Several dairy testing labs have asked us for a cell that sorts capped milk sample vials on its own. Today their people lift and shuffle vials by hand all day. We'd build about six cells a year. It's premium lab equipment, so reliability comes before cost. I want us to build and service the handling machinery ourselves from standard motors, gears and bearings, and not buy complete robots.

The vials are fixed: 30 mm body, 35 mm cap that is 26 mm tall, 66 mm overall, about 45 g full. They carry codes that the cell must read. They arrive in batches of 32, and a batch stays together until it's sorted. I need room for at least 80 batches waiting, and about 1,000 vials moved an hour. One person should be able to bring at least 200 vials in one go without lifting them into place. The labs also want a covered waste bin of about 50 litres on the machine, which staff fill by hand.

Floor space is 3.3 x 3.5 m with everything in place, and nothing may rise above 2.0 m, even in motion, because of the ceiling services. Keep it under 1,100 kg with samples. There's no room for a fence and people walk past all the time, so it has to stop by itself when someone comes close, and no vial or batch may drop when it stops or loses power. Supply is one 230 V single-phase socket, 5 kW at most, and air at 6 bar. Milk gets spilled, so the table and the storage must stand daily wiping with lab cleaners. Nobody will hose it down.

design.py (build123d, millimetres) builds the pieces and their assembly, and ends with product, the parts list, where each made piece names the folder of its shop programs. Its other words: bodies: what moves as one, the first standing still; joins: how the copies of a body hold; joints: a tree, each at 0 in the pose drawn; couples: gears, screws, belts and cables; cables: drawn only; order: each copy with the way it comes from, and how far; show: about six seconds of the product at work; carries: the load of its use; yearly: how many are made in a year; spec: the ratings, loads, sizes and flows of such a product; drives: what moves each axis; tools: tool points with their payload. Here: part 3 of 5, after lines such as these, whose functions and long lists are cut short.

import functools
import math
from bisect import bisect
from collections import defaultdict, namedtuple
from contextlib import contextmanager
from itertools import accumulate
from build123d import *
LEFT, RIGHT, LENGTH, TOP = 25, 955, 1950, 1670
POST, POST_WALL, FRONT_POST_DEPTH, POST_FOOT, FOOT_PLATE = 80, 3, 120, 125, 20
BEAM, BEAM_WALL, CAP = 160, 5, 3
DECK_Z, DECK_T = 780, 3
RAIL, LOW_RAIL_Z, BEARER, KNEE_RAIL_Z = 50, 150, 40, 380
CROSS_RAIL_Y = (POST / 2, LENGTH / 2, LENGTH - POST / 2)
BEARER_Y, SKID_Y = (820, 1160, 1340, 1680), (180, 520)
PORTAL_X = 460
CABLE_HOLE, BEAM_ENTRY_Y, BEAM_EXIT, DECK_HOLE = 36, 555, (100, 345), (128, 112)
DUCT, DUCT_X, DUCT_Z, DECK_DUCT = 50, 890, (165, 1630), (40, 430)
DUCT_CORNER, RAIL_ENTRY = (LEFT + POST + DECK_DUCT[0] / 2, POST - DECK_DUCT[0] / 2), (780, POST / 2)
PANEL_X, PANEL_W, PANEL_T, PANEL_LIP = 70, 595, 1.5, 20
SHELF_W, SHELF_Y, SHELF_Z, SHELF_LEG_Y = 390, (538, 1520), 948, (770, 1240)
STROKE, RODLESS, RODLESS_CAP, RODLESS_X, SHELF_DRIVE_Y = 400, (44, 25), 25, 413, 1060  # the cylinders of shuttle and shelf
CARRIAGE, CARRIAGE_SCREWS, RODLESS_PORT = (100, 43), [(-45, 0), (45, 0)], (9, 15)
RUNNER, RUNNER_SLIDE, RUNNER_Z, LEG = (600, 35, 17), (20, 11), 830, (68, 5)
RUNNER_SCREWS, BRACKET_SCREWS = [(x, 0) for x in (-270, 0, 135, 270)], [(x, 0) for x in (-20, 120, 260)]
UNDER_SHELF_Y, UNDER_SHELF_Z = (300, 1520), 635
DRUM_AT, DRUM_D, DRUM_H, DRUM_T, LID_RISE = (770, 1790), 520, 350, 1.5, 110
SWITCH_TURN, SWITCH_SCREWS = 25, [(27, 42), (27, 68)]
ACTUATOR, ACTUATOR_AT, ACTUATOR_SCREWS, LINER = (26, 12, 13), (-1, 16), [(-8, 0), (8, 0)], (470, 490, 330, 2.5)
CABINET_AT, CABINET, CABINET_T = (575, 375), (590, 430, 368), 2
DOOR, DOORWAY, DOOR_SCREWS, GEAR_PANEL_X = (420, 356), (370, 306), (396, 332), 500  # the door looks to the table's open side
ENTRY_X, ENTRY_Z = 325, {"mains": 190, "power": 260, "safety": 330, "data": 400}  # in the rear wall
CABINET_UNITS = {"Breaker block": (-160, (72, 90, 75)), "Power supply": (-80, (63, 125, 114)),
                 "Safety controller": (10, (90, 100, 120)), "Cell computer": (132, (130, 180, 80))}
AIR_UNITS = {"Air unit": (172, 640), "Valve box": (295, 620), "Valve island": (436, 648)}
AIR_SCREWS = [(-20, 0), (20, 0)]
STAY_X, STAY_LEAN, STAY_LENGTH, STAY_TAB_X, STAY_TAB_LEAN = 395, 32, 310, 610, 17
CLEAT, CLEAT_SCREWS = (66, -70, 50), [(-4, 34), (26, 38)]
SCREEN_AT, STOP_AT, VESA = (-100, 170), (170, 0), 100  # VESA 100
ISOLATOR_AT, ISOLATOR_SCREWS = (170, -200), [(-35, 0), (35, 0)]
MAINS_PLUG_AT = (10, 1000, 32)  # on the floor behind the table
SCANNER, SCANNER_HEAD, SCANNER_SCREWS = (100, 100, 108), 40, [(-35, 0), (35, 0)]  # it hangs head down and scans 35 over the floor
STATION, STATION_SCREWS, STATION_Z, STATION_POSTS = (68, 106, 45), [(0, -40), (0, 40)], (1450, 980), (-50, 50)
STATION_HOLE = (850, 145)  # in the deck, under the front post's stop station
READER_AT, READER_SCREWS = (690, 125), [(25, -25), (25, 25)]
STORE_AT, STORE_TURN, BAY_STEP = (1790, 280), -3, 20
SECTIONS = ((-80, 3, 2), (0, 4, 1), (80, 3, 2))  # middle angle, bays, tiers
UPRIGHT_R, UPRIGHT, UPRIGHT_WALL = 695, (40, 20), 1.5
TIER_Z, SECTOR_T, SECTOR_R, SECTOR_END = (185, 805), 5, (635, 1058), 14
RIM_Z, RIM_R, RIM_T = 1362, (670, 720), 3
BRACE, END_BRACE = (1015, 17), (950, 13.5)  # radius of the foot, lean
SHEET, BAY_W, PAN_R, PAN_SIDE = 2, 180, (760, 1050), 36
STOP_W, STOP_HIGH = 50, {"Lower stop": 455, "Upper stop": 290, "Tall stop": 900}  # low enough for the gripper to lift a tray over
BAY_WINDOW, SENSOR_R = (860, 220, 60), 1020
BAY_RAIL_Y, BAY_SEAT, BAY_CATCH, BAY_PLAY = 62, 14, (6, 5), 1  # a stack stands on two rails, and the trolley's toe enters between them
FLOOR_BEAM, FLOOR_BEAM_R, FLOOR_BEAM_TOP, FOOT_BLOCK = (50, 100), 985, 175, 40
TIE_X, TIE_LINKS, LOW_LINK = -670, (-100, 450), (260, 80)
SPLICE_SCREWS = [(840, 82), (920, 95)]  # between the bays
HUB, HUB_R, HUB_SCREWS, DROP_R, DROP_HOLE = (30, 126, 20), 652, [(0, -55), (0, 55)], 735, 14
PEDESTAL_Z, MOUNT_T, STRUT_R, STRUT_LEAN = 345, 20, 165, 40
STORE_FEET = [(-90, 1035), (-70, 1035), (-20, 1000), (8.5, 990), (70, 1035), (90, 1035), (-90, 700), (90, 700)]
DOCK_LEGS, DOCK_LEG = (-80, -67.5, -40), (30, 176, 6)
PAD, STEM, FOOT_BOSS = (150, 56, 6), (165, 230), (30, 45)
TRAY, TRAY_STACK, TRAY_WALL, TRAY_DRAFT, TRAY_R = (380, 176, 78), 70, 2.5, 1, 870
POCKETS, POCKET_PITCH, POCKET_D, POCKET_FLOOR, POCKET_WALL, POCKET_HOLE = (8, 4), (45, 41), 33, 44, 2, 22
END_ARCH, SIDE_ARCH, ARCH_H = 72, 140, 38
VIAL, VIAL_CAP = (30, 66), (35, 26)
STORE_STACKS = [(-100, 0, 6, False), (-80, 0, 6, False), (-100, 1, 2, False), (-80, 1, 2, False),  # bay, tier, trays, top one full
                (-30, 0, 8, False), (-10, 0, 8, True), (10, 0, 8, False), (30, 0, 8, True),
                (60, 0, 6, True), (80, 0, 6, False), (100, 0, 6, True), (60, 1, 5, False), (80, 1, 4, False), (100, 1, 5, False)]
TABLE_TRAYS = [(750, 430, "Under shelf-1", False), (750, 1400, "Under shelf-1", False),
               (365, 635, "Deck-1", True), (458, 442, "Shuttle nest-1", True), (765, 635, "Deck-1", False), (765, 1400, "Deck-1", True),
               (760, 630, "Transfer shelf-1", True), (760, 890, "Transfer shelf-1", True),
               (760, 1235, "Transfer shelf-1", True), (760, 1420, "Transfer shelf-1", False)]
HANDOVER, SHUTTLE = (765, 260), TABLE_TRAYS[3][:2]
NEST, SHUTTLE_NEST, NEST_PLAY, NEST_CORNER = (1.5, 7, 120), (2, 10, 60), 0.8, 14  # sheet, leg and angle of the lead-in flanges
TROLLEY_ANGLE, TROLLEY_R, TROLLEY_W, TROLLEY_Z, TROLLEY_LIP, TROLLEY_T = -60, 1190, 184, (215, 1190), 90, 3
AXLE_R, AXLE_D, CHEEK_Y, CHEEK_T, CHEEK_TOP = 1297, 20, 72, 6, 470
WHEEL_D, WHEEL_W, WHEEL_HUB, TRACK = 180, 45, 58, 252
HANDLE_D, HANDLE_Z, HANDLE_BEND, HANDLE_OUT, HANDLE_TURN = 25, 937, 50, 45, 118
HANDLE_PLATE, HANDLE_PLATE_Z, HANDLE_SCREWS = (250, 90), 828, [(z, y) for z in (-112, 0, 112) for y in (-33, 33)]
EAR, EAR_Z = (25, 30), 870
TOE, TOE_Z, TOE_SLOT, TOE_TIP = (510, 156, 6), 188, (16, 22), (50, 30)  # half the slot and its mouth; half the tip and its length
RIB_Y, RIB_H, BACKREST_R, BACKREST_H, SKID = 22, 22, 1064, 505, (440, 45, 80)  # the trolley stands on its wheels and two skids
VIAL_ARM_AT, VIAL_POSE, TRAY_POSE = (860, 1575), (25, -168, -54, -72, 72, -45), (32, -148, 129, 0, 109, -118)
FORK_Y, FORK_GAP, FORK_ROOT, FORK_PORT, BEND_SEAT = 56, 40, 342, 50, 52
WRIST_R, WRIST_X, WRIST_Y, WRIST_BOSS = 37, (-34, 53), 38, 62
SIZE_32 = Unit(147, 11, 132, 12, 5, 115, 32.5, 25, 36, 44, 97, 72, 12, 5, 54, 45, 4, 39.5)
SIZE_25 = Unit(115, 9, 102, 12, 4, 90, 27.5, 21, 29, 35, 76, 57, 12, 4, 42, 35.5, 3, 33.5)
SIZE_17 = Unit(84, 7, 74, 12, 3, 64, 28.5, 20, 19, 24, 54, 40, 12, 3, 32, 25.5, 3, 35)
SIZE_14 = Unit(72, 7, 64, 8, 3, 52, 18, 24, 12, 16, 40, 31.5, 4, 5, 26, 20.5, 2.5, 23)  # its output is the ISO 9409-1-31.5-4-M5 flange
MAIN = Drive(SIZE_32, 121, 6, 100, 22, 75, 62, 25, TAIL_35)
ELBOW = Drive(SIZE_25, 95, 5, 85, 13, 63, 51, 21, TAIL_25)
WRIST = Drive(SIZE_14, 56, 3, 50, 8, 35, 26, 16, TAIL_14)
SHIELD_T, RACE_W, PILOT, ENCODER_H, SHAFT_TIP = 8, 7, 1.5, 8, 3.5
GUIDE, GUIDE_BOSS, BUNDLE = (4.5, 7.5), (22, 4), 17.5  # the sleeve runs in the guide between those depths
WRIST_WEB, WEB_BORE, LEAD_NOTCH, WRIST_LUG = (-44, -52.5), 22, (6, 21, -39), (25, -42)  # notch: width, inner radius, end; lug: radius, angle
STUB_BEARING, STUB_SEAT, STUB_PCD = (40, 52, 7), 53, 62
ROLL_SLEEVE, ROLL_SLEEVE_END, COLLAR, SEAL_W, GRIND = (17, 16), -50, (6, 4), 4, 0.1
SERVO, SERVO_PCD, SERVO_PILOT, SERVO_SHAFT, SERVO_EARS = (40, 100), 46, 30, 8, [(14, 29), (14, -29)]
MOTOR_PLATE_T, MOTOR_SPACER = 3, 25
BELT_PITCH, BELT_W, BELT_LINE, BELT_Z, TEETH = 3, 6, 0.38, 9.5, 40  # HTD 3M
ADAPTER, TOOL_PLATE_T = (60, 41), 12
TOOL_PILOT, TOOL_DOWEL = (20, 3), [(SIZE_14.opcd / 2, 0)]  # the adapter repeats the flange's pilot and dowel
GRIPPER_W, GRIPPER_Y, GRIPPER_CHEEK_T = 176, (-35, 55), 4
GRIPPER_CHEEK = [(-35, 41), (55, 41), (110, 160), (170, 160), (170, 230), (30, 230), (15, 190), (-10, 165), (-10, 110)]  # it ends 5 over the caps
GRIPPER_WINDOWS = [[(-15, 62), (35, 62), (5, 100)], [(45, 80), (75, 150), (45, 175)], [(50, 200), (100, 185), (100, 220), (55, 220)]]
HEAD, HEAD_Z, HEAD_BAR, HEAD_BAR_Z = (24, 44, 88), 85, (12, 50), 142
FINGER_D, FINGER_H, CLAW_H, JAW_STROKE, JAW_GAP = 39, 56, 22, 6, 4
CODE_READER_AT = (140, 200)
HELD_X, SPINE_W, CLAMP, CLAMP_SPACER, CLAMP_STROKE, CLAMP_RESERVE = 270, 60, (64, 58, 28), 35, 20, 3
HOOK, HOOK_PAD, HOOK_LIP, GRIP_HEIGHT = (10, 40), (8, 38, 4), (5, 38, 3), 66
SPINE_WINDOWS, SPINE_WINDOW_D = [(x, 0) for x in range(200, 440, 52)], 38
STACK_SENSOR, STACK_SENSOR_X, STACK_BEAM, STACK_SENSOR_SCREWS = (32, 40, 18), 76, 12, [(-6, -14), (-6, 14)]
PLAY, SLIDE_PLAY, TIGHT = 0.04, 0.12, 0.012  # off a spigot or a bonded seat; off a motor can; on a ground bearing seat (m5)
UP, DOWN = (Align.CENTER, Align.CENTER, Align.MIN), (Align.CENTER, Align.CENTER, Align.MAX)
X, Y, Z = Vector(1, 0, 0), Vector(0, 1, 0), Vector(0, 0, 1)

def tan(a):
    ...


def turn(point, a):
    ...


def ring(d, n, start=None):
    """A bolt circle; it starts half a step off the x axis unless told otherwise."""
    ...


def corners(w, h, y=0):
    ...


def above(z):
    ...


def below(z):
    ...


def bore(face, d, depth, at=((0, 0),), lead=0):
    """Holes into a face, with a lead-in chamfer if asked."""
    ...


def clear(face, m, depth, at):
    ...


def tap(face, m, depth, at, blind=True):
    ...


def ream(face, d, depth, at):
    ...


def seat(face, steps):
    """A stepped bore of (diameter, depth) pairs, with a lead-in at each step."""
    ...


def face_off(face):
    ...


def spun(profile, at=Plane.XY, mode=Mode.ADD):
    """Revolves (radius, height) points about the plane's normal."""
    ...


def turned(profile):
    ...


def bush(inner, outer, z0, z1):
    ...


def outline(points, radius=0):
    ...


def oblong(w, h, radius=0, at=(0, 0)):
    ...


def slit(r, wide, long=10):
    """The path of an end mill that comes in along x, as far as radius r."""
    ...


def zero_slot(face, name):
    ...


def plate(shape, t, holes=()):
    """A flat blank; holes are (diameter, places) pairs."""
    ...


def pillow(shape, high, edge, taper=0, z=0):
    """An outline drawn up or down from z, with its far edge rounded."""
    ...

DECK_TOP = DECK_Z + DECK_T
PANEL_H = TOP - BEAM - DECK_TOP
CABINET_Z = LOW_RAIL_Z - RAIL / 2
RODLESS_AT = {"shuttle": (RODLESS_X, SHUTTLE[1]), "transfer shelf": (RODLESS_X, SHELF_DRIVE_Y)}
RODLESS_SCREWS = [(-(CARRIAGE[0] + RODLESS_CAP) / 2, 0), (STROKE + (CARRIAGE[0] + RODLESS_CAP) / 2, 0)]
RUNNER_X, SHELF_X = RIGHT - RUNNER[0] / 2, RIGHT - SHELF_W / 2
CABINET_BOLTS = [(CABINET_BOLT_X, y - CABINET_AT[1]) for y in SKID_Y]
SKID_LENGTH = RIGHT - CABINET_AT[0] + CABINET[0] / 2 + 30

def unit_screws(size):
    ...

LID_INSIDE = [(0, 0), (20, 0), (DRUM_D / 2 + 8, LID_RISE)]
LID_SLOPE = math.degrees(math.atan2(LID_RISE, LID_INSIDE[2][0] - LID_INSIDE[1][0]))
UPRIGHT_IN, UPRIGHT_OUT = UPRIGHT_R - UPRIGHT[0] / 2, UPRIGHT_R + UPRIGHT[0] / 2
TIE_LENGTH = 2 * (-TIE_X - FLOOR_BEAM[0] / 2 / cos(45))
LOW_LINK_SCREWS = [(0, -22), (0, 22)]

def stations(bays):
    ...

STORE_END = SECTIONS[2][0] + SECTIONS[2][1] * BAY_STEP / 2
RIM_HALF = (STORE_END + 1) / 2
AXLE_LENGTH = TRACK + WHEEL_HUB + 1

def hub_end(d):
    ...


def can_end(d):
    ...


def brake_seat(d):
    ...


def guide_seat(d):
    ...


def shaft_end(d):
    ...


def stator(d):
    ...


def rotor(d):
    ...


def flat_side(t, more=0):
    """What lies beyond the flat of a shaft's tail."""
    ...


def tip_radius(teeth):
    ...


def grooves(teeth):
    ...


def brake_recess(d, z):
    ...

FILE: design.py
def can_profile(d):
    """The stator goes in from behind; in the wrist's can, whose web carries the brake, from the front."""
    u, r, iron, z0 = d.unit, (d.can - SLIDE_PLAY) / 2, d.stator / 2, hub_end(d) + 2
    if d is WRIST:
        inside = [*brake_recess(d, can_end(d)), (WEB_BORE / 2, brake_seat(d)), (WEB_BORE / 2, WRIST_WEB[0]), (iron - 1, WRIST_WEB[0]),
                  (iron - 1, z0), (iron, z0), (iron, -u.depth - 1.3), (iron + 0.3, -u.depth - 1)]
    else:
        inside = [(iron + 0.3, can_end(d)), (iron, can_end(d) + 0.3), (iron, z0 + d.stack), (iron - 1, z0 + d.stack), (iron - 1, -u.depth - 1)]
    return [(u.body / 2 + 0.5, 0), (u.od / 2, 0), (u.od / 2, -d.flange), (r, -d.flange), (r, can_end(d) + 0.5), (r - 0.5, can_end(d)),
            *inside, (u.body / 2, -u.depth - 1), (u.body / 2, -0.5)]


def shield_screws(d):
    return ring((d.can + d.stator) / 2, 4)


def lead_radius(d):
    return d.stator / 2 - 5.5


def plug_at(d):
    return -d.tail.brake / 2 - 7, 0


def lug_at(d):
    """The earth screw, as seen from behind."""
    return turn((WRIST_LUG[0], 0), WRIST_LUG[1]) if d is WRIST else (0, lead_radius(d))


def can(d):
    with BuildPart() as cup:
        spun(can_profile(d))
        clear(above(0), d.unit.m, d.flange, ring(d.unit.pcd, d.unit.n))
        if d is WRIST:  # the leads lie in the notch while the can slides into the wrist
            wide, r, z = LEAD_NOTCH
            extrude(above(z) * slit(r, wide), z - can_end(d), dir=-Z, mode=Mode.SUBTRACT)
            tap(below(brake_seat(d)), d.tail.m, WRIST_WEB[0] - brake_seat(d), ring(d.tail.brake_pcd, 3), blind=False)
            tap(below(can_end(d)), 3, 6, [lug_at(d)])
        else:
            tap(below(can_end(d)), 2.5, 5, shield_screws(d))
    return cup.part


def shaft_profile(d, stock=0):
    u, t, hub, rotor_top = d.unit, d.tail, (d.hub - PLAY) / 2, hub_end(d) + d.stack + 4
    tail, race, z = (t.d - PLAY) / 2, (t.d + TIGHT) / 2 + stock, brake_seat(d) + PILOT
    shoulder = [(t.collar / 2, z), (tail, z)] if d is WRIST else [(t.collar / 2, z + RACE_W), (race, z + RACE_W), (race, z), (tail, z - 1)]
    return [(t.bore / 2, -u.inz), (u.ind / 2, -u.inz), (u.ind / 2, 2.2 - u.inz), (u.ind / 2 + 0.3, 2.5 - u.inz), (hub + 2, 2.5 - u.inz),
            (hub + 2, rotor_top), (hub, rotor_top), (hub, hub_end(d) + 0.3), (hub - 0.3, hub_end(d)), (t.collar / 2, hub_end(d)), *shoulder,
            (tail, shaft_end(d) + 0.5), (tail - 0.5, shaft_end(d)), (t.bore / 2, shaft_end(d))]


def clip_groove(d):
    """Diameter, and the two flanks."""
    return d.tail.groove, guide_seat(d), guide_seat(d) - d.tail.clip - 0.1


def rotor_shaft(d):
    root, z0, z1 = clip_groove(d)
    with BuildPart() as shaft:
        spun(shaft_profile(d))
        spun([(root / 2, z0), (root, z0), (root, z1), (root / 2, z1)], mode=Mode.SUBTRACT)
        extrude(above(shaft_end(d)) * flat_side(d.tail), brake_seat(d) - shaft_end(d), dir=Z, mode=Mode.SUBTRACT)
        clear(above(-d.unit.inz), d.unit.im, d.grip, ring(d.unit.ipcd, 6))
    return shaft.part


def shield_profile(d):
    spigot, race = (d.stator - PLAY) / 2, (d.tail.race + PLAY) / 2
    return [(race + 0.3, 2), (spigot - 0.3, 2), (spigot, 1.7), (spigot, 0), (d.can / 2 - 0.2, 0), (d.can / 2 - 0.2, -SHIELD_T),
            *brake_recess(d, -SHIELD_T), (race - 2, PILOT - SHIELD_T), (race - 2, 2 - RACE_W), (race, 2 - RACE_W), (race, 1.7)]


def shield(d):
    with BuildPart() as end:
        spun(shield_profile(d))
        clear(above(0), 2.5, SHIELD_T, shield_screws(d))
        tap(below(-SHIELD_T), 3, SHIELD_T + 2, [*ring(d.tail.brake_pcd, 3), plug_at(d), lug_at(d)], blind=False)
        bore(above(2), 5.5, SHIELD_T + 2, [(0, lead_radius(d))])
    return end.part


def make_main_stator():
    return stator(MAIN)


def make_main_rotor():
    return rotor(MAIN)


def make_main_can():
    return can(MAIN)


def make_main_shaft():
    return rotor_shaft(MAIN)


def make_main_shield():
    return shield(MAIN)


def make_elbow_stator():
    return stator(ELBOW)


def make_elbow_rotor():
    return rotor(ELBOW)


def make_elbow_can():
    return can(ELBOW)


def make_elbow_shaft():
    return rotor_shaft(ELBOW)


def make_elbow_shield():
    return shield(ELBOW)


def make_wrist_stator():
    return stator(WRIST)


def make_wrist_rotor():
    return rotor(WRIST)


def make_wrist_can():
    return can(WRIST)


def make_wrist_shaft():
    return rotor_shaft(WRIST)


def sleeve(u, size, end):
    """A steel tube that keeps the harness off the spinning bore; it is bonded in its collar, and that in the reducer's output."""
    return bush(size[1], size[0], end, u.outz - COLLAR[0] + COLLAR[1])


def sleeve_end(d):
    return guide_seat(d) - GUIDE[1] + 0.3


def collar_profile(u, size):
    r, tube_seat, mouth, z0 = u.shaft / 2 + 2 - PLAY / 2, size[0] / 2 + 0.05, size[1] / 2, u.outz - COLLAR[0]
    return [(tube_seat + 0.3, z0), (r - 0.3, z0), (r, z0 + 0.3), (r, u.outz), (mouth + 2, u.outz), (mouth + 0.6, u.outz - 0.6), (mouth, u.outz - 1.7),
            (mouth, z0 + COLLAR[1]), (tube_seat, z0 + COLLAR[1]), (tube_seat, z0 + 0.3)]


def guide(d):
    """Covers the circlip and carries the sleeve's far end. Its boss takes the grommet that holds the harness; at the wrist it is a trumpet."""
    t, (z0, z1), end = d.tail, GUIDE, -GUIDE[1] - GUIDE_BOSS[1]
    room, run = t.d / 2 + 5.2, t.sleeve[0] / 2 + 0.15
    boss, mouth = (10, t.sleeve[1] / 2) if d is WRIST else (GUIDE_BOSS[0] / 2 + 6, GUIDE_BOSS[0] / 2)
    with BuildPart() as cup:
        spun([(room, 0), (t.encoder / 2, 0), (t.encoder / 2, -z1), (boss, -z1), (boss, end), (mouth, end), (mouth, -z1), (run, -z1), (run, -z0), (room, -z0)])
        if d is WRIST:
            fillet(cup.edges().group_by(Axis.Z)[0].sort_by(SortBy.RADIUS)[0], 3.5)
        clear(above(0), 2.5, z1, ring(t.encoder_pcd, 2))
    return cup.part


def make_main_sleeve():
    return sleeve(SIZE_32, MAIN.tail.sleeve, sleeve_end(MAIN))


def make_main_collar():
    return turned(collar_profile(SIZE_32, MAIN.tail.sleeve))


def make_main_guide():
    return guide(MAIN)


def make_elbow_sleeve():
    return sleeve(SIZE_25, ELBOW.tail.sleeve, sleeve_end(ELBOW))


def make_elbow_collar():
    return turned(collar_profile(SIZE_25, ELBOW.tail.sleeve))


def make_elbow_guide():
    return guide(ELBOW)


def make_roll_sleeve():
    return sleeve(SIZE_17, ROLL_SLEEVE, ROLL_SLEEVE_END)


def make_roll_collar():
    return turned(collar_profile(SIZE_17, ROLL_SLEEVE))


def make_roll_mouth():
    """Rounds off the roll sleeve's free end."""
    fit, mouth = ROLL_SLEEVE[0] / 2 + 0.05, ROLL_SLEEVE[1] / 2
    with BuildPart() as lip:
        spun([(fit, 4), (fit + 3, 4), (fit + 3, -3), (mouth, -3), (mouth, 0), (fit, 0)])
        fillet(lip.edges().group_by(Axis.Z)[0].sort_by(SortBy.RADIUS)[0], 2.5)
    return lip.part


def make_wrist_sleeve():
    """Keeps the tool's lines off the spinning bore; it is bonded in the tool adapter."""
    return bush(*WRIST.tail.sleeve[::-1], sleeve_end(WRIST) - SIZE_14.outz, 30)


def make_wrist_guide():
    return guide(WRIST)


PULLEY_T = 7
PULLEY_PROFILE = [(SIZE_17.bore / 2, 0), (SIZE_17.ind / 2, 0), (SIZE_17.ind / 2, -1.7), (SIZE_17.ind / 2 + 0.3, -2),
                  (tip_radius(TEETH), -2), (tip_radius(TEETH), PULLEY_T), (SIZE_17.bore / 2, PULLEY_T)]
STUB_PROFILE = [(16, 3), (35, 3), (35, 0), ((STUB_SEAT - PLAY) / 2, 0), ((STUB_SEAT - PLAY) / 2, -13.5), (STUB_SEAT / 2 - 0.5, -14), (22, -14),
                (22, WRIST_Y - FORK_Y), (20 + TIGHT / 2, WRIST_Y - FORK_Y), (20 + TIGHT / 2, -24.5), (19.5, -25), (16, -25)]
NOSE_RING_PROFILE = [(SIZE_14.body / 2 + 0.2, 0), (38, 0), (38, 13), (35, 15.5), (21, 15.5), (21, 13.5), (SIZE_14.body / 2 + 0.2, 13.5)]


def make_hollow_pulley():
    with BuildPart() as pulley:
        spun(PULLEY_PROFILE)
        bore(above(PULLEY_T), 2, PULLEY_T + 2, grooves(TEETH))
        clear(above(PULLEY_T), 3, PULLEY_T, ring(SIZE_17.ipcd, 6))
    return pulley.part


def make_stub():
    with BuildPart() as stub:
        spun(STUB_PROFILE)
        clear(above(3), 3, 3, ring(STUB_PCD, 4))
    return stub.part


def make_nose_ring():
    with BuildPart() as nose:
        spun(NOSE_RING_PROFILE)
        clear(above(15.5), 3, 15.5, ring(SIZE_14.pcd, SIZE_14.n))
        bore(above(15.5), 6.5, 11.5, ring(SIZE_14.pcd, SIZE_14.n))
        zero_slot(above(15.5), "flange")
    return nose.part


def make_motor_plate():
    (x, y), half = SERVO_EARS[0], SERVO[0] / 2 + 1
    edge = [(-half, half), (x - 9, half), (x - 7, y + 6), (x + 7, y + 6)]
    with BuildPart() as bracket:
        extrude(outline([(u, -v) for u, v in edge] + edge[::-1], 4), MOTOR_PLATE_T, dir=Z)
        bore(above(MOTOR_PLATE_T), SERVO_PILOT + 0.2, MOTOR_PLATE_T)
        clear(above(MOTOR_PLATE_T), 3, MOTOR_PLATE_T, ring(SERVO_PCD, 4))
        with BuildSketch(), Locations(*SERVO_EARS):
            SlotOverall(6.5, 4.5)  # tightens the belt
        extrude(amount=MOTOR_PLATE_T, mode=Mode.SUBTRACT)
    return bracket.part


# ======== Grippers; z = 0 is the arm's flange, and z points at the work
TOOL_SCREWS = ring(SIZE_14.opcd, SIZE_14.on)
TOOL_Z = ADAPTER[1] + TOOL_PLATE_T
ADAPTER_BORE, SPIGOT_R, SPIGOT_TOP = WRIST.tail.sleeve[0] + 0.1, (TOOL_PILOT[0] - PLAY) / 2, ADAPTER[1] + TOOL_PILOT[1]
ADAPTER_PROFILE = [(ADAPTER_BORE / 2, -5), (SPIGOT_R - 0.5, -5), (SPIGOT_R, -4.5), (SPIGOT_R, 0), (ADAPTER[0] / 2 - 1, 0), (ADAPTER[0] / 2, 1),
                   (ADAPTER[0] / 2, ADAPTER[1]), (SPIGOT_R, ADAPTER[1]), (SPIGOT_R, SPIGOT_TOP - 0.5), (SPIGOT_R - 0.5, SPIGOT_TOP),
                   (ADAPTER_BORE / 2 + 1.2, SPIGOT_TOP), (ADAPTER_BORE / 2, SPIGOT_TOP - 3)]  # ISO 9409-1-31.5-4-M5
HEAD_X = [(k - 1.5) * POCKET_PITCH[1] for k in range(POCKETS[1])]
HEAD_BAR_Y = (HEAD[1] + HEAD_BAR[0]) / 2
CHEEK_SCREWS = {"plate": [(y, ADAPTER[1] + TOOL_PLATE_T / 2) for y in (GRIPPER_Y[0] + 15, GRIPPER_Y[1] - 12)],
                "bar": [(HEAD_BAR_Y, HEAD_BAR_Z + z) for z in (-8, 8)],
                "reader": [(CODE_READER_AT[0], CODE_READER_AT[1] + z) for z in (-14, 14)]}
HEAD_SCREW_Z, FINGER_SCREWS = (HEAD_BAR_Z - 18, HEAD_BAR_Z + 18), [(-5, 9), (5, 9)]
HOOK_SPAN = round(TRAY[0] - 2 * GRIP_HEIGHT * tan(TRAY_DRAFT), 1) + 2 * HOOK_PAD[2]
CLAMP_OPENING, CLAMP_Z = CLAMP_STROKE - CLAMP_RESERVE, TOOL_Z + CLAMP_SPACER + CLAMP[2] / 2  # the cylinder pushes in line with the pads
SPINE_X, SLIDE_X = (-ADAPTER[0] / 2, HELD_X + HOOK_SPAN / 2), HELD_X - HOOK_SPAN / 2 - HOOK[0]
CLAMP_X, HELD_Z = SLIDE_X - 10 - CLAMP_OPENING - CLAMP[0] / 2, CLAMP_Z + GRIP_HEIGHT
LIP_Z, HOOK_SCREW_Z = HELD_Z - ARCH_H, {"Fixed hook": ADAPTER[1] + TOOL_PLATE_T / 2, "Moving hook": CLAMP_Z - 8}
SLIDE_SCREWS = [(x, -y - JAW_GAP) for x, y in FINGER_SCREWS]
HOOK_SCREWS, CLAMP_SCREWS = [(0, -12), (0, 12)], corners(40, 44)
CLAMP_SLIDE_SCREWS = [(HOOK_SCREW_Z["Moving hook"] - CLAMP_Z, y) for _, y in HOOK_SCREWS]


def tap_ends(points):
    """M4 holes for the cheeks, in both ends of a piece."""
    for s in (1, -1):
        tap(Plane((s * GRIPPER_W / 2, 0, 0), Y, X * s), 4, 9, [(y, s * z) for y, z in points])


def make_tool_adapter():
    with BuildPart() as adapter:
        spun(ADAPTER_PROFILE)
        clear(above(ADAPTER[1]), 5, ADAPTER[1], TOOL_SCREWS)
        for face in (below(0), above(ADAPTER[1])):
            ream(face, 5, 7, TOOL_DOWEL)
        zero_slot(below(0), "flange")
    return adapter.part


def tool_seat():
    """What a gripper's plate has for the adapter: pilot bore, dowel hole, screw holes and the way for the lines."""
    seat(below(ADAPTER[1]), [(TOOL_PILOT[0], TOOL_PILOT[1] + 0.5)])
    bore(above(TOOL_Z), 5, TOOL_PLATE_T, TOOL_DOWEL)
    clear(above(TOOL_Z), 5, TOOL_PLATE_T, TOOL_SCREWS)
    bore(above(TOOL_Z), 13, TOOL_PLATE_T)


def make_gripper_plate():
    with BuildPart() as top:
        extrude(above(ADAPTER[1]) * oblong(GRIPPER_W, GRIPPER_Y[1] - GRIPPER_Y[0], 2, (0, sum(GRIPPER_Y) / 2)), TOOL_PLATE_T, dir=Z)
        tool_seat()
        tap(above(TOOL_Z), 3, TOOL_PLATE_T, [(-55, 42), (55, 42)], blind=False)
        tap_ends(CHEEK_SCREWS["plate"])
    return top.part


def make_head_bar():
    with BuildPart() as bar:
        extrude(Plane((0, HEAD[1] / 2, HEAD_BAR_Z), X, Y) * oblong(GRIPPER_W, HEAD_BAR[1], 2), HEAD_BAR[0], dir=Y)
        clear(Plane((0, HEAD[1] / 2, 0), X, -Y), 3, HEAD_BAR[0], [(x, z) for x in HEAD_X for z in HEAD_SCREW_Z])
        tap_ends(CHEEK_SCREWS["bar"])
    return bar.part


def make_gripper_cheek():
    with BuildPart() as cheek:
        extrude(outline(GRIPPER_CHEEK, 4), GRIPPER_CHEEK_T, dir=Z)
        for window in GRIPPER_WINDOWS:
            extrude(outline(window, 4), GRIPPER_CHEEK_T, dir=Z, mode=Mode.SUBTRACT)
        clear(above(GRIPPER_CHEEK_T), 4, GRIPPER_CHEEK_T, sum(CHEEK_SCREWS.values(), []))
    return cheek.part


def make_code_reader():
    with BuildPart() as reader:
        extrude(Plane.YZ * oblong(44, 50, 6, CODE_READER_AT), GRIPPER_W / 2, both=True)
        tap_ends(CHEEK_SCREWS["reader"])
    return reader.part


def make_gripper_valves():
    with BuildPart() as block:
        Box(122, 22, 10, align=UP)
        with Locations(above(10)), GridLocations(22, 1, 4, 1):
            Box(12, 22, 24, align=UP)
        clear(above(10), 3, 10, [(-55, 0), (55, 0)])
    return block.part

def make_jaw_actuator():
    with BuildPart() as case:
        extrude(oblong(*HEAD[:2], 3), HEAD[2] - 30, dir=-Z)
        Cylinder(10, HEAD[2], align=DOWN)
        with Locations((0, -10.5, 0)):
            Box(16.1, 13 + JAW_STROKE, 8, align=DOWN, mode=Mode.SUBTRACT)
        with Locations((0, -10.5, -7.9)):
            Box(20.1, 13 + JAW_STROKE, 3.2, align=DOWN, mode=Mode.SUBTRACT)  # T-slot of the jaw
        bore(above(0), 3, 7, FINGER_SCREWS)
        bore(Plane((0, HEAD[1] / 2, -HEAD_Z - HEAD[2]), X, Y), 3, 8, [(0, -z) for z in HEAD_SCREW_Z])
    return case.part


def make_jaw_slide():
    with BuildPart() as slide:
        with Locations((0, -13.5, 0)):
            Box(16, 13, 8, align=DOWN)
        with Locations((0, -13.5, -8)):
            Box(20, 13, 3, align=DOWN)
        bore(above(0), 3, 7, SLIDE_SCREWS)
    return slide.part


def make_finger():
    r, grip = FINGER_D / 2, VIAL_CAP[0] / 2
    with BuildPart() as finger:
        spun([(0, 0), (r, 0), (r, FINGER_H + CLAW_H), (grip + 0.8, FINGER_H + CLAW_H), (grip, FINGER_H + CLAW_H - 3), (grip, FINGER_H),
              (14, FINGER_H - 4), (14, 5), (0, 5)])
        face_off(Plane((0, 1.5, 0), X, -Y))
        with Locations((r, 0, FINGER_H), (-r, 0, FINGER_H)):
            Box(r + 2, 2 * r, CLAW_H, align=UP, mode=Mode.SUBTRACT)
        clear(above(5), 3, 5, FINGER_SCREWS)
    return finger.part


def make_spine():
    with BuildPart() as spine:
        extrude(above(ADAPTER[1]) * oblong(SPINE_X[1] - SPINE_X[0], SPINE_W, 2, (sum(SPINE_X) / 2, 0)), TOOL_PLATE_T, dir=Z)
        tool_seat()
        bore(above(TOOL_Z), SPINE_WINDOW_D, TOOL_PLATE_T, SPINE_WINDOWS)
        tap(above(TOOL_Z), 4, TOOL_PLATE_T, [(CLAMP_X + x, y) for x, y in CLAMP_SCREWS], blind=False)
        tap(above(TOOL_Z), 3, TOOL_PLATE_T, [(STACK_SENSOR_X + x, y) for x, y in STACK_SENSOR_SCREWS], blind=False)
        tap(Plane((SPINE_X[1], 0, ADAPTER[1] + TOOL_PLATE_T / 2), Z, X), 4, 9, HOOK_SCREWS)
    return spine.part


def make_stack_sensor():  # it looks down past the moving hook: at the top of a stack, or at the tray that is held
    with BuildPart() as sensor:
        add(pillow(oblong(*STACK_SENSOR[:2], 2), STACK_SENSOR[2], 1))
        extrude(above(STACK_SENSOR[2]) * oblong(5, 24, 1, (STACK_BEAM, 0)), 0.5, dir=-Z, mode=Mode.SUBTRACT)  # window
        clear(above(STACK_SENSOR[2]), 3, STACK_SENSOR[2], STACK_SENSOR_SCREWS)
    return sensor.part


def hook(screw_z):
    with BuildPart() as bar:
        extrude(above(screw_z - 6) * oblong(*HOOK), LIP_Z - screw_z + 6, dir=Z)
        clear(Plane((HOOK[0] / 2, 0, screw_z), Z, X), 4, HOOK[0], HOOK_SCREWS)
        tap(above(LIP_Z), 4, 9, HOOK_SCREWS)
    return bar.part


def make_fixed_hook():
    return hook(HOOK_SCREW_Z["Fixed hook"])


def make_moving_hook():
    return hook(HOOK_SCREW_Z["Moving hook"])


def make_hook_lip():  # it enters the arch in a tray's end
    reach = HOOK_PAD[2] + HOOK_LIP[0]
    return plate(oblong(HOOK[0] + reach, HOOK_LIP[1], 2, (-reach / 2, 0)), HOOK_LIP[2], [(4.5, HOOK_SCREWS)])


def make_hook_pad():
    return plate(oblong(*HOOK_PAD[:2]), HOOK_PAD[2])


def make_clamp_spacer():
    return bush(4.3, 8, 0, CLAMP_SPACER)


def make_clamp_cylinder():
    with BuildPart() as case:
        Box(*CLAMP, align=UP)
        clear(above(CLAMP[2]), 4, CLAMP[2], CLAMP_SCREWS)
        bore(Plane((CLAMP[0] / 2, 0, CLAMP[2] / 2), Z, X), 8.1, 56, [(0, -10), (0, 10)])
    return case.part


def make_clamp_slide():
    with BuildPart() as slide:
        Box(CLAMP[2] - 4, CLAMP[1] - 4, 10, align=DOWN)
        with Locations((0, -10, -10), (0, 10, -10)):
            Cylinder(4, 55, align=DOWN)
        bore(above(0), 4, 9, CLAMP_SLIDE_SCREWS)
    return slide.part


# ======== Where each copy stands, what it is joined to, and when it goes in
# The arms' covers lie on machined faces without gaskets
# Every screw of the arms, grippers and trolley is set with medium threadlocker; "glue" on a bearing is a retainer that lets go under a puller.
PLACES, BODIES, BAY_RAILS = defaultdict(list), defaultdict(list, frame=[]), {}
JOINS, JOINTS, COUPLES, DRIVES, TOOLS, CABLES, STEPS = [], [], [], [], [], [], [[]]


def point(at, p=(0, 0, 0)):
    return [round(v, 4) for v in (at * Pos(*p)).position]


def way(at, v=Z):
    return [round(c, 7) for c in (at * Pos(v)).position - at.position]


def frame(origin, x_dir, z_dir):
    return Plane(origin, x_dir, z_dir).location


def place(name, at, on="frame", **joins):
    """Adds a copy to a body; weld=, press=, glue= or rests= name what it is joined to."""
    PLACES[name].append(at)
    copy = last(name)
    BODIES[on].append(copy)
    for kind, others in joins.items():
        JOINS.extend([copy, other, kind] for other in ([others] if isinstance(others, str) else others))
    return copy


def last(name):
    return f"{name}-{len(PLACES[name])}"


def step(copies, come=Z, travel=150):
    STEPS[-1].append({"put": list(copies), "from": list(come), "travel": travel} if STEPS[-1] else {"put": list(copies)})
    return copies


def put(name, at, come=Z, on="frame", travel=150, **joins):
    return step([place(name, at, on, **joins)], come, travel)[0]


@contextmanager
def group(name, come=Z, travel=300, path=None):
    """What is built aside, and then goes in as one."""
    STEPS.append([])
    yield
    steps = STEPS.pop()
    STEPS[-1] += [{"group": name, "steps": steps}, {"put": ["@" + name], **({"path": path} if path else {"from": list(come), "travel": travel})}]


def screws(m, length, at, points, on="frame", travel=None, kind="Screw"):
    return step([place(f"{kind} M{m}x{length}", at * Pos(*p), on) for p in points], way(at), travel or length + 40)


def cable(d, finish, *stops):
    """stops: (body, frame, point, direction)."""
    CABLES.append({"d": d, "finish": finish, "through": [[on, point(at, p), way(at, Vector(v).normalized())] for on, at, p, v in stops]})


def foot(at, under, pad, stem=0):
    """A pad welded to an M16 stem, locked by a nut against the face at height under."""
    with group(f"foot {len(PLACES['Lock nut']) + 1}", -Z, 200):
        sole = put(pad, at)
        put(("Short stem", "Long stem")[stem], at * frame((0, 0, PAD[2]), X, -Z), weld=sole)
        put("Lock nut", at * Pos(0, 0, under - 14.8), travel=200)


def nests(shelf, *more):
    places = [(x, y) for x, y, on, _ in TABLE_TRAYS if on == shelf]
    z, carrier = TABLE_LEVELS[shelf]
    step([place("Tray nest", Pos(x, y, z), carrier, weld=shelf) for x, y in (*places, *more)], travel=60)


def build_table():
    """TIG welded throughout."""
    xl, xr, rear = LEFT + POST / 2, RIGHT - POST / 2, LENGTH - POST / 2
    along_x, along_y = lambda *p: frame(p, Z, X), lambda *p: frame(p, X, Y)
    near = put("Left post", Pos(xl, POST / 2, POST_FOOT))
    left = [put("Left rail", along_y(LEFT + POST - RAIL / 2, POST, z), Y, weld=near) for z in (LOW_RAIL_Z, DECK_Z - RAIL / 2)]
    far = put("Left post", Pos(xl, rear, POST_FOOT), Y, weld=left)
    cross = [put(name, along_x(LEFT + POST, y, DECK_Z - POST / 2), X, weld=to)
             for name, y, to in zip(("Front cross rail", "Cross rail"), CROSS_RAIL_Y[::2], (near, far))]
    middle = put("Deck bearer", along_x(LEFT + POST, CROSS_RAIL_Y[1], DECK_Z - RAIL / 2), X, weld=left[1])
    knee = put("Knee rail", along_x(LEFT + POST, POST - BEARER / 2, KNEE_RAIL_Z), X, weld=near)
    front = put("Front post", Pos(xr, FRONT_POST_DEPTH / 2, POST_FOOT), X, weld=[cross[0], knee])
    right = [put("Right rail", along_y(RIGHT - RAIL / 2, FRONT_POST_DEPTH, z), X, weld=to) for z, to in ((LOW_RAIL_Z, front), (DECK_Z - RAIL / 2, [front, middle]))]
    leg = put("Rear leg", Pos(xr, rear, POST_FOOT), X, weld=[cross[1], *right])
    under = CABINET_Z - BEARER / 2
    step([place("Bearer", along_x(LEFT + POST - RAIL, y, under), weld=[left[0], right[0]]) for y in BEARER_Y], -Z)
    skids = step([place("Skid", along_x(RIGHT - SKID_LENGTH, y, under), weld=right[0]) for y in SKID_Y], -Z)
    step([place("Weld nut", Pos(*CABINET_AT, CABINET_Z) * Pos(*p), weld=skid) for p, skid in zip(CABINET_BOLTS, skids)])
    put("Earth stud", EARTH["table"], weld=skids[1])
    put("Scanner bracket", SCANNERS[0], X, weld=left[0])
    tab = put("Stay tab", Pos(STAY_TAB_X, BEARER / 2, DECK_Z - POST) * Rot(0, STAY_TAB_LEAN, 0) * Pos(0, 0, -90), -Y, weld=cross[0])
    put("Stay", Pos(STAY_X, BEARER + 10, KNEE_RAIL_Z + BEARER / 2) * Rot(0, STAY_LEAN, 0), Y, weld=[knee, tab])
    cleat = frame((STAY_TAB_X, 0, DECK_Z - POST), X, -Y)
    put("Stay cleat", cleat, -Y, weld=tab)
    screws(4, 8, cleat * Pos(0, 0, DECK_T), CLEAT_SCREWS, kind="Button screw")
    put("Air panel", frame((0, POST - 7, 0), X, -Y), Y, weld=[knee, cross[0]])
    deck = put("Deck", Pos(0, 0, DECK_Z), travel=1000, weld=[*cross, middle, left[1], right[1]])
    nests(deck, HANDOVER)
    with group("under shelf", -Z, 150):
        nests(put("Under shelf", Pos(RIGHT - (SHELF_W + RAIL + 10) / 2, sum(UNDER_SHELF_Y) / 2, UNDER_SHELF_Z - DECK_T), weld=deck))
    step([place("Shelf leg", frame((RUNNER_X, y, RUNNER_Z), X, -Y), weld=deck) for y in (SHELF_LEG_Y[0], SHELF_LEG_Y[1] + LEG[1])], travel=100)
    drum = put("Drum", Pos(*DRUM_AT, DECK_TOP), weld=deck)
    put("Drum floor", Pos(*DRUM_AT, DECK_TOP), travel=400, weld=drum)
    put("Switch bracket", SWITCH, way(SWITCH, X), weld=drum)
    step([place(name, panel_at(k), weld=deck) for k, name in enumerate(("Wall panel", "Wall panel", "Screen panel"))], travel=800)
    corner = (*DUCT_CORNER, DECK_TOP + DECK_DUCT[0] / 2)
    duct = put("Deck duct", along_x(*corner), weld=deck)
    put("Window duct", Pos(*corner), weld=[duct, near])
    beam = put("Carrier beam", along_y(LEFT + BEAM / 2, 0, TOP - BEAM / 2), weld=[near, far])
    put("Front top rail", along_x(LEFT + BEAM, POST / 2, TOP - POST / 2), weld=[beam, front])
    portal = put("Portal post", Pos(PORTAL_X, rear, DECK_TOP), weld=deck)
    put("Rear top rail", along_x(LEFT + BEAM, rear, TOP - POST / 2), weld=[beam, portal])
    for y, out in ((0, -Y), (LENGTH, Y)):
        put("Beam cap", frame((LEFT + BEAM / 2, y, TOP - BEAM / 2), X, out), out, weld=beam)
    put("Front post cap", Pos(xr, FRONT_POST_DEPTH / 2, TOP), weld=front)
    put("Portal cap", Pos(PORTAL_X, rear, TOP), weld=portal)
    put("Front duct", Pos(DUCT_X, -DUCT / 2, DUCT_Z[0]), -Y, weld=front)
    put("Station bracket", STATIONS[0], -X, weld=front)
    put("Mounting plate", VIAL_BASE * Pos(0, 0, -MOUNT_T), X, weld=beam)
    for post, x, y in ((near, xl, POST / 2), (far, xl, rear), (leg, xr, rear), (front, xr, FRONT_POST_DEPTH / 2)):
        put("Front foot plate" if post == front else "Foot plate", Pos(x, y, POST_FOOT - FOOT_PLATE), -Z, weld=post)
        foot(Pos(x, y, 0), POST_FOOT - FOOT_PLATE, "Table pad")


def panel_at(k):
    return frame((PANEL_X, LENGTH / 2 + (k - 1) * (PANEL_W + 1), DECK_TOP + PANEL_H / 2), Z, -X)


def build_pedestal():
    middle = FLOOR_BEAM_TOP - FLOOR_BEAM[1] / 2
    spoke = lambda a: STORE * Rot(0, 0, a)
    long = put("Long floor beam", spoke(45) * frame((-FLOOR_BEAM_R, 0, middle), Y, X))
    beams = {45: long, -135: long}
    for a in (-45, 135):
        beams[a] = put("Short floor beam", spoke(a) * frame((FLOOR_BEAM[0] / 2, 0, middle), Y, X), weld=long)
    tie = put("Tie beam", STORE * frame((TIE_X, -TIE_LENGTH / 2, FLOOR_BEAM_TOP - RAIL / 2), X, Y), weld=[long, beams[135]])
    step([place("Weld nut", STORE * Pos(TIE_X, y + v, FLOOR_BEAM_TOP), weld=tie) for y in TIE_LINKS for _, v in LOW_LINK_SCREWS])
    put("Earth stud", EARTH["pedestal"], weld=tie)
    step([place("Scanner bracket", at, weld=long) for at in SCANNERS[1:]])
    column = put("Column", spoke(45) * Pos(0, 0, FLOOR_BEAM_TOP), weld=[long, beams[-45], beams[135]])
    step([place("Strut", spoke(a) * Pos(STRUT_R, 0, FLOOR_BEAM_TOP) * Rot(0, -STRUT_LEAN, 0), weld=[column, beam]) for a, beam in beams.items()], travel=300)
    put("Mounting plate", TRAY_BASE * Pos(0, 0, -MOUNT_T), weld=column)
    step([place("Link plate", spoke(a) * Pos(0, 0, FLOOR_BEAM_TOP), weld=beams[a]) for a in (-45, 45)])
    for a, beam in beams.items():
        end = spoke(a) * Pos(FLOOR_BEAM_R + FOOT_BLOCK / 2, 0, 0)
        put("Foot block", end * Pos(0, 0, FLOOR_BEAM_TOP - FLOOR_BEAM[1]), weld=beam)
        foot(end * Rot(0, 0, 90), FLOOR_BEAM_TOP - FLOOR_BEAM[1], "Table pad", 1)


def hub_at(middle):
    return STORE * Rot(0, 0, middle) * frame((HUB_R, 0, TIER_Z[0] - SECTOR_T), X, -Z)


def build_section(middle, bays, tiers):
    """One TIG welded section of the store; returns its uprights by angle."""
    at = lambda a, z=0: STORE * Rot(0, 0, middle + a) * Pos(0, 0, z)
    posts, low = stations(bays), TIER_Z[0]
    lay = Rot(180, 0, 0) if middle > 0 else Pos(0, 0, -SECTOR_T)  # both sides share their plates
    floor = put("Side sector" if tiers == 2 else "Middle sector", at(0, low) * lay)

    if tiers == 2:
        step([place("Sensor grommet", at(a, low - SECTOR_T) * Pos(DROP_R, 0)) for a in posts if abs(middle + a) != STORE_END])

    def furnish(tier, z, pan_name, stop):
        step([place(pan_name, at(a, z), weld=tier) for a in posts[1:-1]]) if z == low else [
            put(pan_name, at(a, z), way(at(a), X), travel=320, weld=tier) for a in posts[1:-1]]
        for a, s in ((posts[0], -1), (posts[-1], 1)):
            put("End rail", at(a - s * BAY_STEP / 2, z) * Pos(sum(PAN_R) / 2, s * (BAY_W / 2 + 14)) * Rot(0, 0, 90 + 90 * s), travel=60, weld=tier)
        for a in stations(bays - 1):
            BAY_RAILS[middle + a, z] = [place("Bay rail", at(a, z) * frame((TRAY_R, y, 0), X, -Y), weld=tier) for y in (-BAY_RAIL_Y, BAY_RAIL_Y + SECTOR_T)]
        step([rail for a in stations(bays - 1) for rail in BAY_RAILS[middle + a, z]], travel=60)
        sides = [(a, s) for a in posts for s in (1, -1) if posts[0] < a + s < posts[-1]]
        return lambda: [put(stop, at(a, z + STOP_HIGH[stop] / 2) * frame((UPRIGHT_IN - SHEET, s * (STOP_W / 2 + 1), 0), Z, -X), way(at(a), -X), weld=guides[a]) for a, s in sides]

    stops = [furnish(floor, low, "Lower pan", "Lower stop" if tiers == 2 else "Tall stop")]
    uprights = dict(zip(posts, step([place("Upright", at(a, low) * Pos(UPRIGHT_R, 0), weld=floor) for a in posts])))
    braces = []
    for a in posts:
        name, (foot_r, lean) = ("End brace", END_BRACE) if abs(middle + a) == STORE_END else ("Brace", BRACE)
        braces.append(put(name, at(a, low) * Pos(foot_r, 0) * Rot(0, -lean, 0), travel=1200, weld=[floor, uprights[a]]))
    guides = {a: put("Stack guide", at(a, low) * frame((UPRIGHT_IN - SHEET, 0, 0), Z, X), way(at(a), -X), weld=uprights[a]) for a in posts}
    if tiers == 2:
        shelf = put("Upper sector", at(0, TIER_Z[1]) * lay, travel=600, weld=[*guides.values(), *braces])
        stops.append(furnish(shelf, TIER_Z[1], "Upper pan", "Upper stop"))
    for weld_on in stops:
        weld_on()
    for a, bracket in zip(STATION_POSTS, STATIONS[1:]):
        if a - middle in posts:
            put("Station bracket", bracket, way(bracket), travel=60, weld=braces[posts.index(a - middle)])
    for a in DOCK_LEGS:
        if posts[0] <= a - middle <= posts[-1]:
            put("Dock leg", at(a - middle, low - SECTOR_T) * frame((SENSOR_R + 15, DOCK_LEG[2] / 2, 0), X, -Y), -Z, weld=floor)
    for a, r in STORE_FEET:
        if posts[0] < a - middle < posts[-1]:
            under = low - SECTOR_T - FOOT_BOSS[1]
            put("Foot boss", at(a - middle, under) * Pos(r, 0), -Z, weld=floor)
            foot(at(a - middle) * Pos(r, 0) * Rot(0, 0, 180 * (r < TRAY_R)), under, "Store pad")
    put("Sensor hub", hub_at(middle), -Z)
    screws(4, 25, hub_at(middle) * Pos(0, 0, HUB[2]), HUB_SCREWS)
    return {middle + a: copy for a, copy in uprights.items()}


def build_store():
    uprights = {}
    for k, (middle, bays, tiers) in enumerate(SECTIONS):
        with group(f"store section {k + 1}", travel=1500):
            uprights |= build_section(middle, bays, tiers)
    for a in (-45, 45):
        for bolt in [(x, s * y) for x, y in SPLICE_SCREWS for s in (1, -1)]:
            screws(6, 20, STORE * Rot(0, 0, a) * Pos(0, 0, TIER_Z[0]), [bolt], travel=80)
            put("Splice nut", STORE * Rot(0, 0, a) * frame((*bolt, FLOOR_BEAM_TOP), X, -Z), -Z, travel=40)
    put("Earth stud", EARTH["store"], travel=40, weld="Side sector-1")
    for s in (-1, 1):
        put("Top rim", STORE * Rot(0, 0, s * RIM_HALF) * Pos(0, 0, RIM_Z), weld=[copy for a, copy in uprights.items() if s * a >= 0])


def build_shuttles():
    """The shuttle and the transfer shelf, each on its rodless cylinder."""
    for name, (x, y) in RODLESS_AT.items():
        at = Pos(x, y, DECK_TOP)
        step([place("Weld nut", at * Pos(*p), weld="Deck-1") for p in RODLESS_SCREWS], travel=40)
        unit = step([place("Rodless cylinder", at), place("Rodless carriage", at, name)], travel=100)
        screws(6, 25, at * Pos(0, 0, RODLESS[1] - 10), RODLESS_SCREWS)
        JOINTS.append({"name": name, "type": "slide", "on": "frame", "moves": name, "at": point(at, (0, 0, 15)), "axis": list(X), "range": [0, STROKE]})
        DRIVES.append({"joint": name, "by": unit, "rated": 170, "peak": 188, "speed": 700})
    top = DECK_TOP + CARRIAGE[1]
    put("Shuttle nest", frame((*SHUTTLE, top + SHUTTLE_NEST[0]), X, -Z), on="shuttle")
    screws(5, 10, Pos(*RODLESS_AT["shuttle"], top + SHUTTLE_NEST[0]), CARRIAGE_SCREWS, "shuttle")
    on, runners = "transfer shelf", [frame((RUNNER_X, y, RUNNER_Z), X, Y * s) for y, s in zip(SHELF_LEG_Y, (1, -1))]
    for at in runners:
        step([place("Shelf runner", at), place("Shelf slide", at, on)], travel=100)
        screws(5, 10, at * below(-LEG[1]).location, RUNNER_SCREWS)
    with group(on, travel=150):
        shelf = put("Transfer shelf", frame((SHELF_X, sum(SHELF_Y) / 2, SHELF_Z), Y, -Z), on=on)
        nests(shelf)
        brackets = step([place("Shelf bracket", frame((RUNNER_X, y, RUNNER_Z), X, -Y), on, weld=shelf)
                         for y in (SHELF_LEG_Y[0] + RUNNER[2] + DECK_T, SHELF_LEG_Y[1] - RUNNER[2])], -Z)
        put("Shelf driver", Pos(*RODLESS_AT[on], top), -Z, on, weld=brackets)
    for at in runners:
        screws(5, 10, at * Pos(0, 0, RUNNER[2] + DECK_T), BRACKET_SCREWS, on)
    screws(5, 10, Pos(*RODLESS_AT[on], top + DECK_T), CARRIAGE_SCREWS, on)


def build_cabinet():
    """A welded box; its gear stands on an upright panel behind the door."""
    shell = put("Cabinet body", CASE)
    put("Cabinet end", across_cabinet(CABINET_AT[0] + CABINET[0] / 2), X, weld=shell)
    gear_screws = [(x, y) for x, size in CABINET_UNITS.values() for _, y in unit_screws(size)]
    for name, at, nuts in (("Cabinet panel", GEAR, gear_screws), ("Cabinet frame", DOOR_FACE, corners(*DOOR_SCREWS))):
        with group(name.lower(), -X, 300):
            sheet = put(name, at * Pos(0, 0, -CABINET_T), weld=shell)
            step([place("Clinch nut", at * frame((*p, -CABINET_T), X, -Z), press=sheet) for p in nuts], X, 30)
    put("Earth stud", EARTH["cabinet"], travel=400, weld=shell)
    put("Cabinet lid", CASE * Pos(0, 0, CABINET[2]), weld=shell)
    step([place("Cabinet grommet", frame((ENTRY_X, CABINET_AT[1] + CABINET[1] / 2 - CABINET_T, z), X, Y)) for z in ENTRY_Z.values()], Y, 40)
    for name, (x, _) in reversed(CABINET_UNITS.items()):
        STEPS[-1].append({"put": [place(name, GEAR * Pos(x, 0))], "path": [[-125, 0, 0], [0, -x / 8, 0], [-200, 0, 0]]})
    screws(4, 8, GEAR * Pos(0, 0, 3), gear_screws, travel=260)


def build_equipment():
    over_the_rail = [[0, 0, 70], [-1000, 0, 0]]
    with group("cabinet", path=over_the_rail):
        build_cabinet()
    STEPS[-1].append({"put": [place("Screw M6x10", CASE * Pos(*p, CABINET_T)) for p in CABINET_BOLTS], "path": [[0, 0, 20], [0, 25, 0], *over_the_rail]})
    with group("door", -X, 100):
        put("Earth stud", EARTH["door"], X, weld=put("Cabinet door", DOOR_FACE))
    screws(4, 6, DOOR_FACE * Pos(0, 0, CABINET_T), corners(*DOOR_SCREWS))
    for k in (0, 2):
        box = place("Arm controller", Pos(600, (BEARER_Y[k] + BEARER_Y[k + 1]) / 2, CABINET_Z), rests=[f"Bearer-{k + 1}", f"Bearer-{k + 2}"])
        STEPS[-1].append({"put": [box], "path": over_the_rail})
    put("Beam grommet", frame((LEFT + BEAM - BEAM_WALL, BEAM_ENTRY_Y, VIAL_ARM_AT[1]), Y, X), X, travel=40)
    put("Beam grommet", frame((*BEAM_EXIT, TOP - BEAM + BEAM_WALL), X, -Z), -Z, travel=40)
    for at in (Pos(*DECK_HOLE, DECK_Z), Pos(*STATION_HOLE, DECK_Z), Pos(*RAIL_ENTRY, TOP - POST_WALL)):
        put("Deck grommet", at, travel=100)
    for name, (x, z) in AIR_UNITS.items():
        put(name, frame((x, POST - 7 - DECK_T, z), X, -Y), -Y)
        screws(4, 10, frame((x, POST - 7, z), X, Y), AIR_SCREWS)
    panel = panel_at(2)
    put("Screen", panel * frame((*SCREEN_AT[::-1], 0), X, -Z), X)
    screws(4, 8, panel * Pos(*SCREEN_AT[::-1], PANEL_T), corners(VESA, VESA))
    put("Stop button", panel * frame((*STOP_AT[::-1], 0), X, -Z), X, clamp="Screen panel-1")
    for bracket in STATIONS:
        put("Stop station", bracket * Pos(0, 0, DECK_T), way(bracket), travel=60)
        round_it = [way(bracket, v) for v in (-20 * Z, 120 * Y, 300 * Z)]
        STEPS[-1].append({"put": [place("Screw M4x10", bracket * below(0).location * Pos(*p)) for p in STATION_SCREWS], "path": round_it})
    put("Reading station", Pos(*READER_AT, DECK_TOP))
    screws(5, 16, Pos(*READER_AT, DECK_TOP + 5), READER_SCREWS)
    step([place("Station nut", Pos(*READER_AT, DECK_Z) * frame((*p, 0), X, -Z)) for p in READER_SCREWS], -Z, 40)
    put("Isolator", panel * Pos(*ISOLATOR_AT[::-1], PANEL_T), -X)
    screws(4, 8, panel * frame((*ISOLATOR_AT[::-1], 0), X, -Z), ISOLATOR_SCREWS)
    for bracket, side in zip(SCANNERS, (X, -X, -X)):
        put("Scanner", bracket * below(0).location, way(bracket, side), travel=120)
        screws(5, 12, bracket * Pos(0, 0, SECTOR_T), SCANNER_SCREWS)
    put("Mains plug", frame(MAINS_PLUG_AT, X, -Y))
    apex = DECK_TOP + DRUM_H + (DRUM_D / 2 - LID_INSIDE[1][0]) * tan(LID_SLOPE)
    put("Drum liner", Pos(*DRUM_AT, DECK_TOP + DRUM_T), travel=360, rests="Drum floor-1")
    with group("drum lid", travel=150):
        lid = put("Drum lid", frame((*DRUM_AT, apex), X, -Z), rests="Drum-1")
        step([place("Lid tab", SWITCH * Pos(0, 0, s * (DECK_T + 0.5)), weld=lid) for s in (1, -1)])
        tag = SWITCH * Pos(*ACTUATOR_AT, 2 * DECK_T + 0.5)
        put("Lid actuator", tag)
        screws(4, 16, tag * Pos(0, 0, ACTUATOR[2]), ACTUATOR_SCREWS)
    put("Lid switch", SWITCH * Pos(0, 0, DECK_T), way(SWITCH))
    screws(4, 10, SWITCH * below(0).location, [(x, -y) for x, y in SWITCH_SCREWS])
    for middle, bays, tiers in SECTIONS:
        for a in stations(bays - 1):
            for z in TIER_Z[:tiers]:
                put("Bay sensor", STORE * Rot(0, 0, middle + a) * Pos(SENSOR_R, 0, z), travel=90)


def stack(at, on, count, full, out=500, lift=12, carrier="frame"):
    """Trays on one another; the top one may be full."""
    path = [[0, 0, lift], [out * c for c in way(at, X)]]
    for k in range(count):
        on = place("Tray", at * Pos(0, 0, k * TRAY_STACK), carrier, rests=on)
        if full and k == count - 1:
            with group(f"full {on}", path=path):
                step([on])
                put("Vials", at * Pos(0, 0, k * TRAY_STACK + POCKET_FLOOR), Z, carrier, 60, rests=on)
        else:
            STEPS[-1].append({"put": [on], "path": path})


def load_trays():
    for angle, tier, count, full in STORE_STACKS:
        stack(STORE * Rot(0, 0, angle) * Pos(TRAY_R, 0, TIER_Z[tier] + BAY_SEAT), BAY_RAILS[angle, TIER_Z[tier]], count, full)
    for x, y, on, full in TABLE_TRAYS:
        z, carrier = TABLE_LEVELS[on]
        stack(Pos(x, y, z), on, 1, full, RIGHT + TRAY[0] / 2 + 40 - x, 50 if carrier == "shuttle" else 12, carrier)


def build_trolley():
    at, on = STORE * Rot(0, 0, TROLLEY_ANGLE), "trolley"
    out, across = way(at, X), way(at, Y)
    with group("trolley", out, 600):
        back = put("Trolley back", at * frame((TROLLEY_R, 0, sum(TROLLEY_Z) / 2), Z, -X), on=on)
        doubler = at * frame((TROLLEY_R, 0, HANDLE_PLATE_Z), Z, -X)
        put("Handle plate", doubler * Pos(0, 0, TROLLEY_T), way(doubler), on)
        screws(4, 8, doubler * below(0).location, HANDLE_SCREWS, on, kind="Button screw")
        step([place("Trolley ear", at * frame((TROLLEY_R - 12, s * (TROLLEY_W + EAR[0]) / 2, EAR_Z), Y, X), on, weld=back) for s in (1, -1)], out)
        apron = put("Trolley apron", at * frame((TROLLEY_R, 0, 0), Z, -X), -Z, on, weld=back)
        toe = put("Trolley toe", at * Pos(TROLLEY_R - TROLLEY_T, 0, TOE_Z), way(at, -X), on, weld=apron)
        step([place("Toe gusset", at * frame((TROLLEY_R - TROLLEY_T, y, TOE_Z + TOE[2]), -X, Y), on, weld=[toe, back])
              for y in (-RIB_Y - TROLLEY_T, RIB_Y)], way(at, -X), 520)
        for y, s in ((-CHEEK_Y, -1), (CHEEK_Y + CHEEK_T, 1)):
            put("Trolley cheek", at * frame((TROLLEY_R, y, 0), X, -Y), way(at, Y * s), on, weld=[back, apron])
        put("Handle", at * frame((TROLLEY_R, 0, HANDLE_Z), X, Y), out, on, weld=back)
        put("Axle", at * frame((AXLE_R, 0, WHEEL_D / 2), X, Y), across, on, 320, weld=["Trolley cheek-1", "Trolley cheek-2"])
        for name, s in (("left wheel", -1), ("right wheel", 1)):
            axle = at * frame((AXLE_R, 0, WHEEL_D / 2), X, Y * s)
            put("Axle spacer", axle * Pos(0, 0, CHEEK_Y + CHEEK_T), way(axle), on)
            step([place(part, axle * Pos(0, 0, TRACK / 2), name) for part in ("Wheel centre", "Tyre")], way(axle))
            put("Axle washer", axle * Pos(0, 0, AXLE_LENGTH / 2), way(axle), on)
            screws(8, 16, axle * Pos(0, 0, AXLE_LENGTH / 2 + TROLLEY_T), [(0, 0)], on)
    JOINTS.append({"name": "trolley", "type": "slide", "on": "frame", "moves": on, "at": point(at, (AXLE_R, 0, WHEEL_D / 2)), "axis": out, "range": [0, 500], "loose": True})
    for name, s in (("left wheel", -1), ("right wheel", 1)):
        JOINTS.append({"name": name, "type": "hinge", "on": on, "moves": name, "at": point(at, (AXLE_R, s * TRACK / 2, WHEEL_D / 2)), "axis": across})
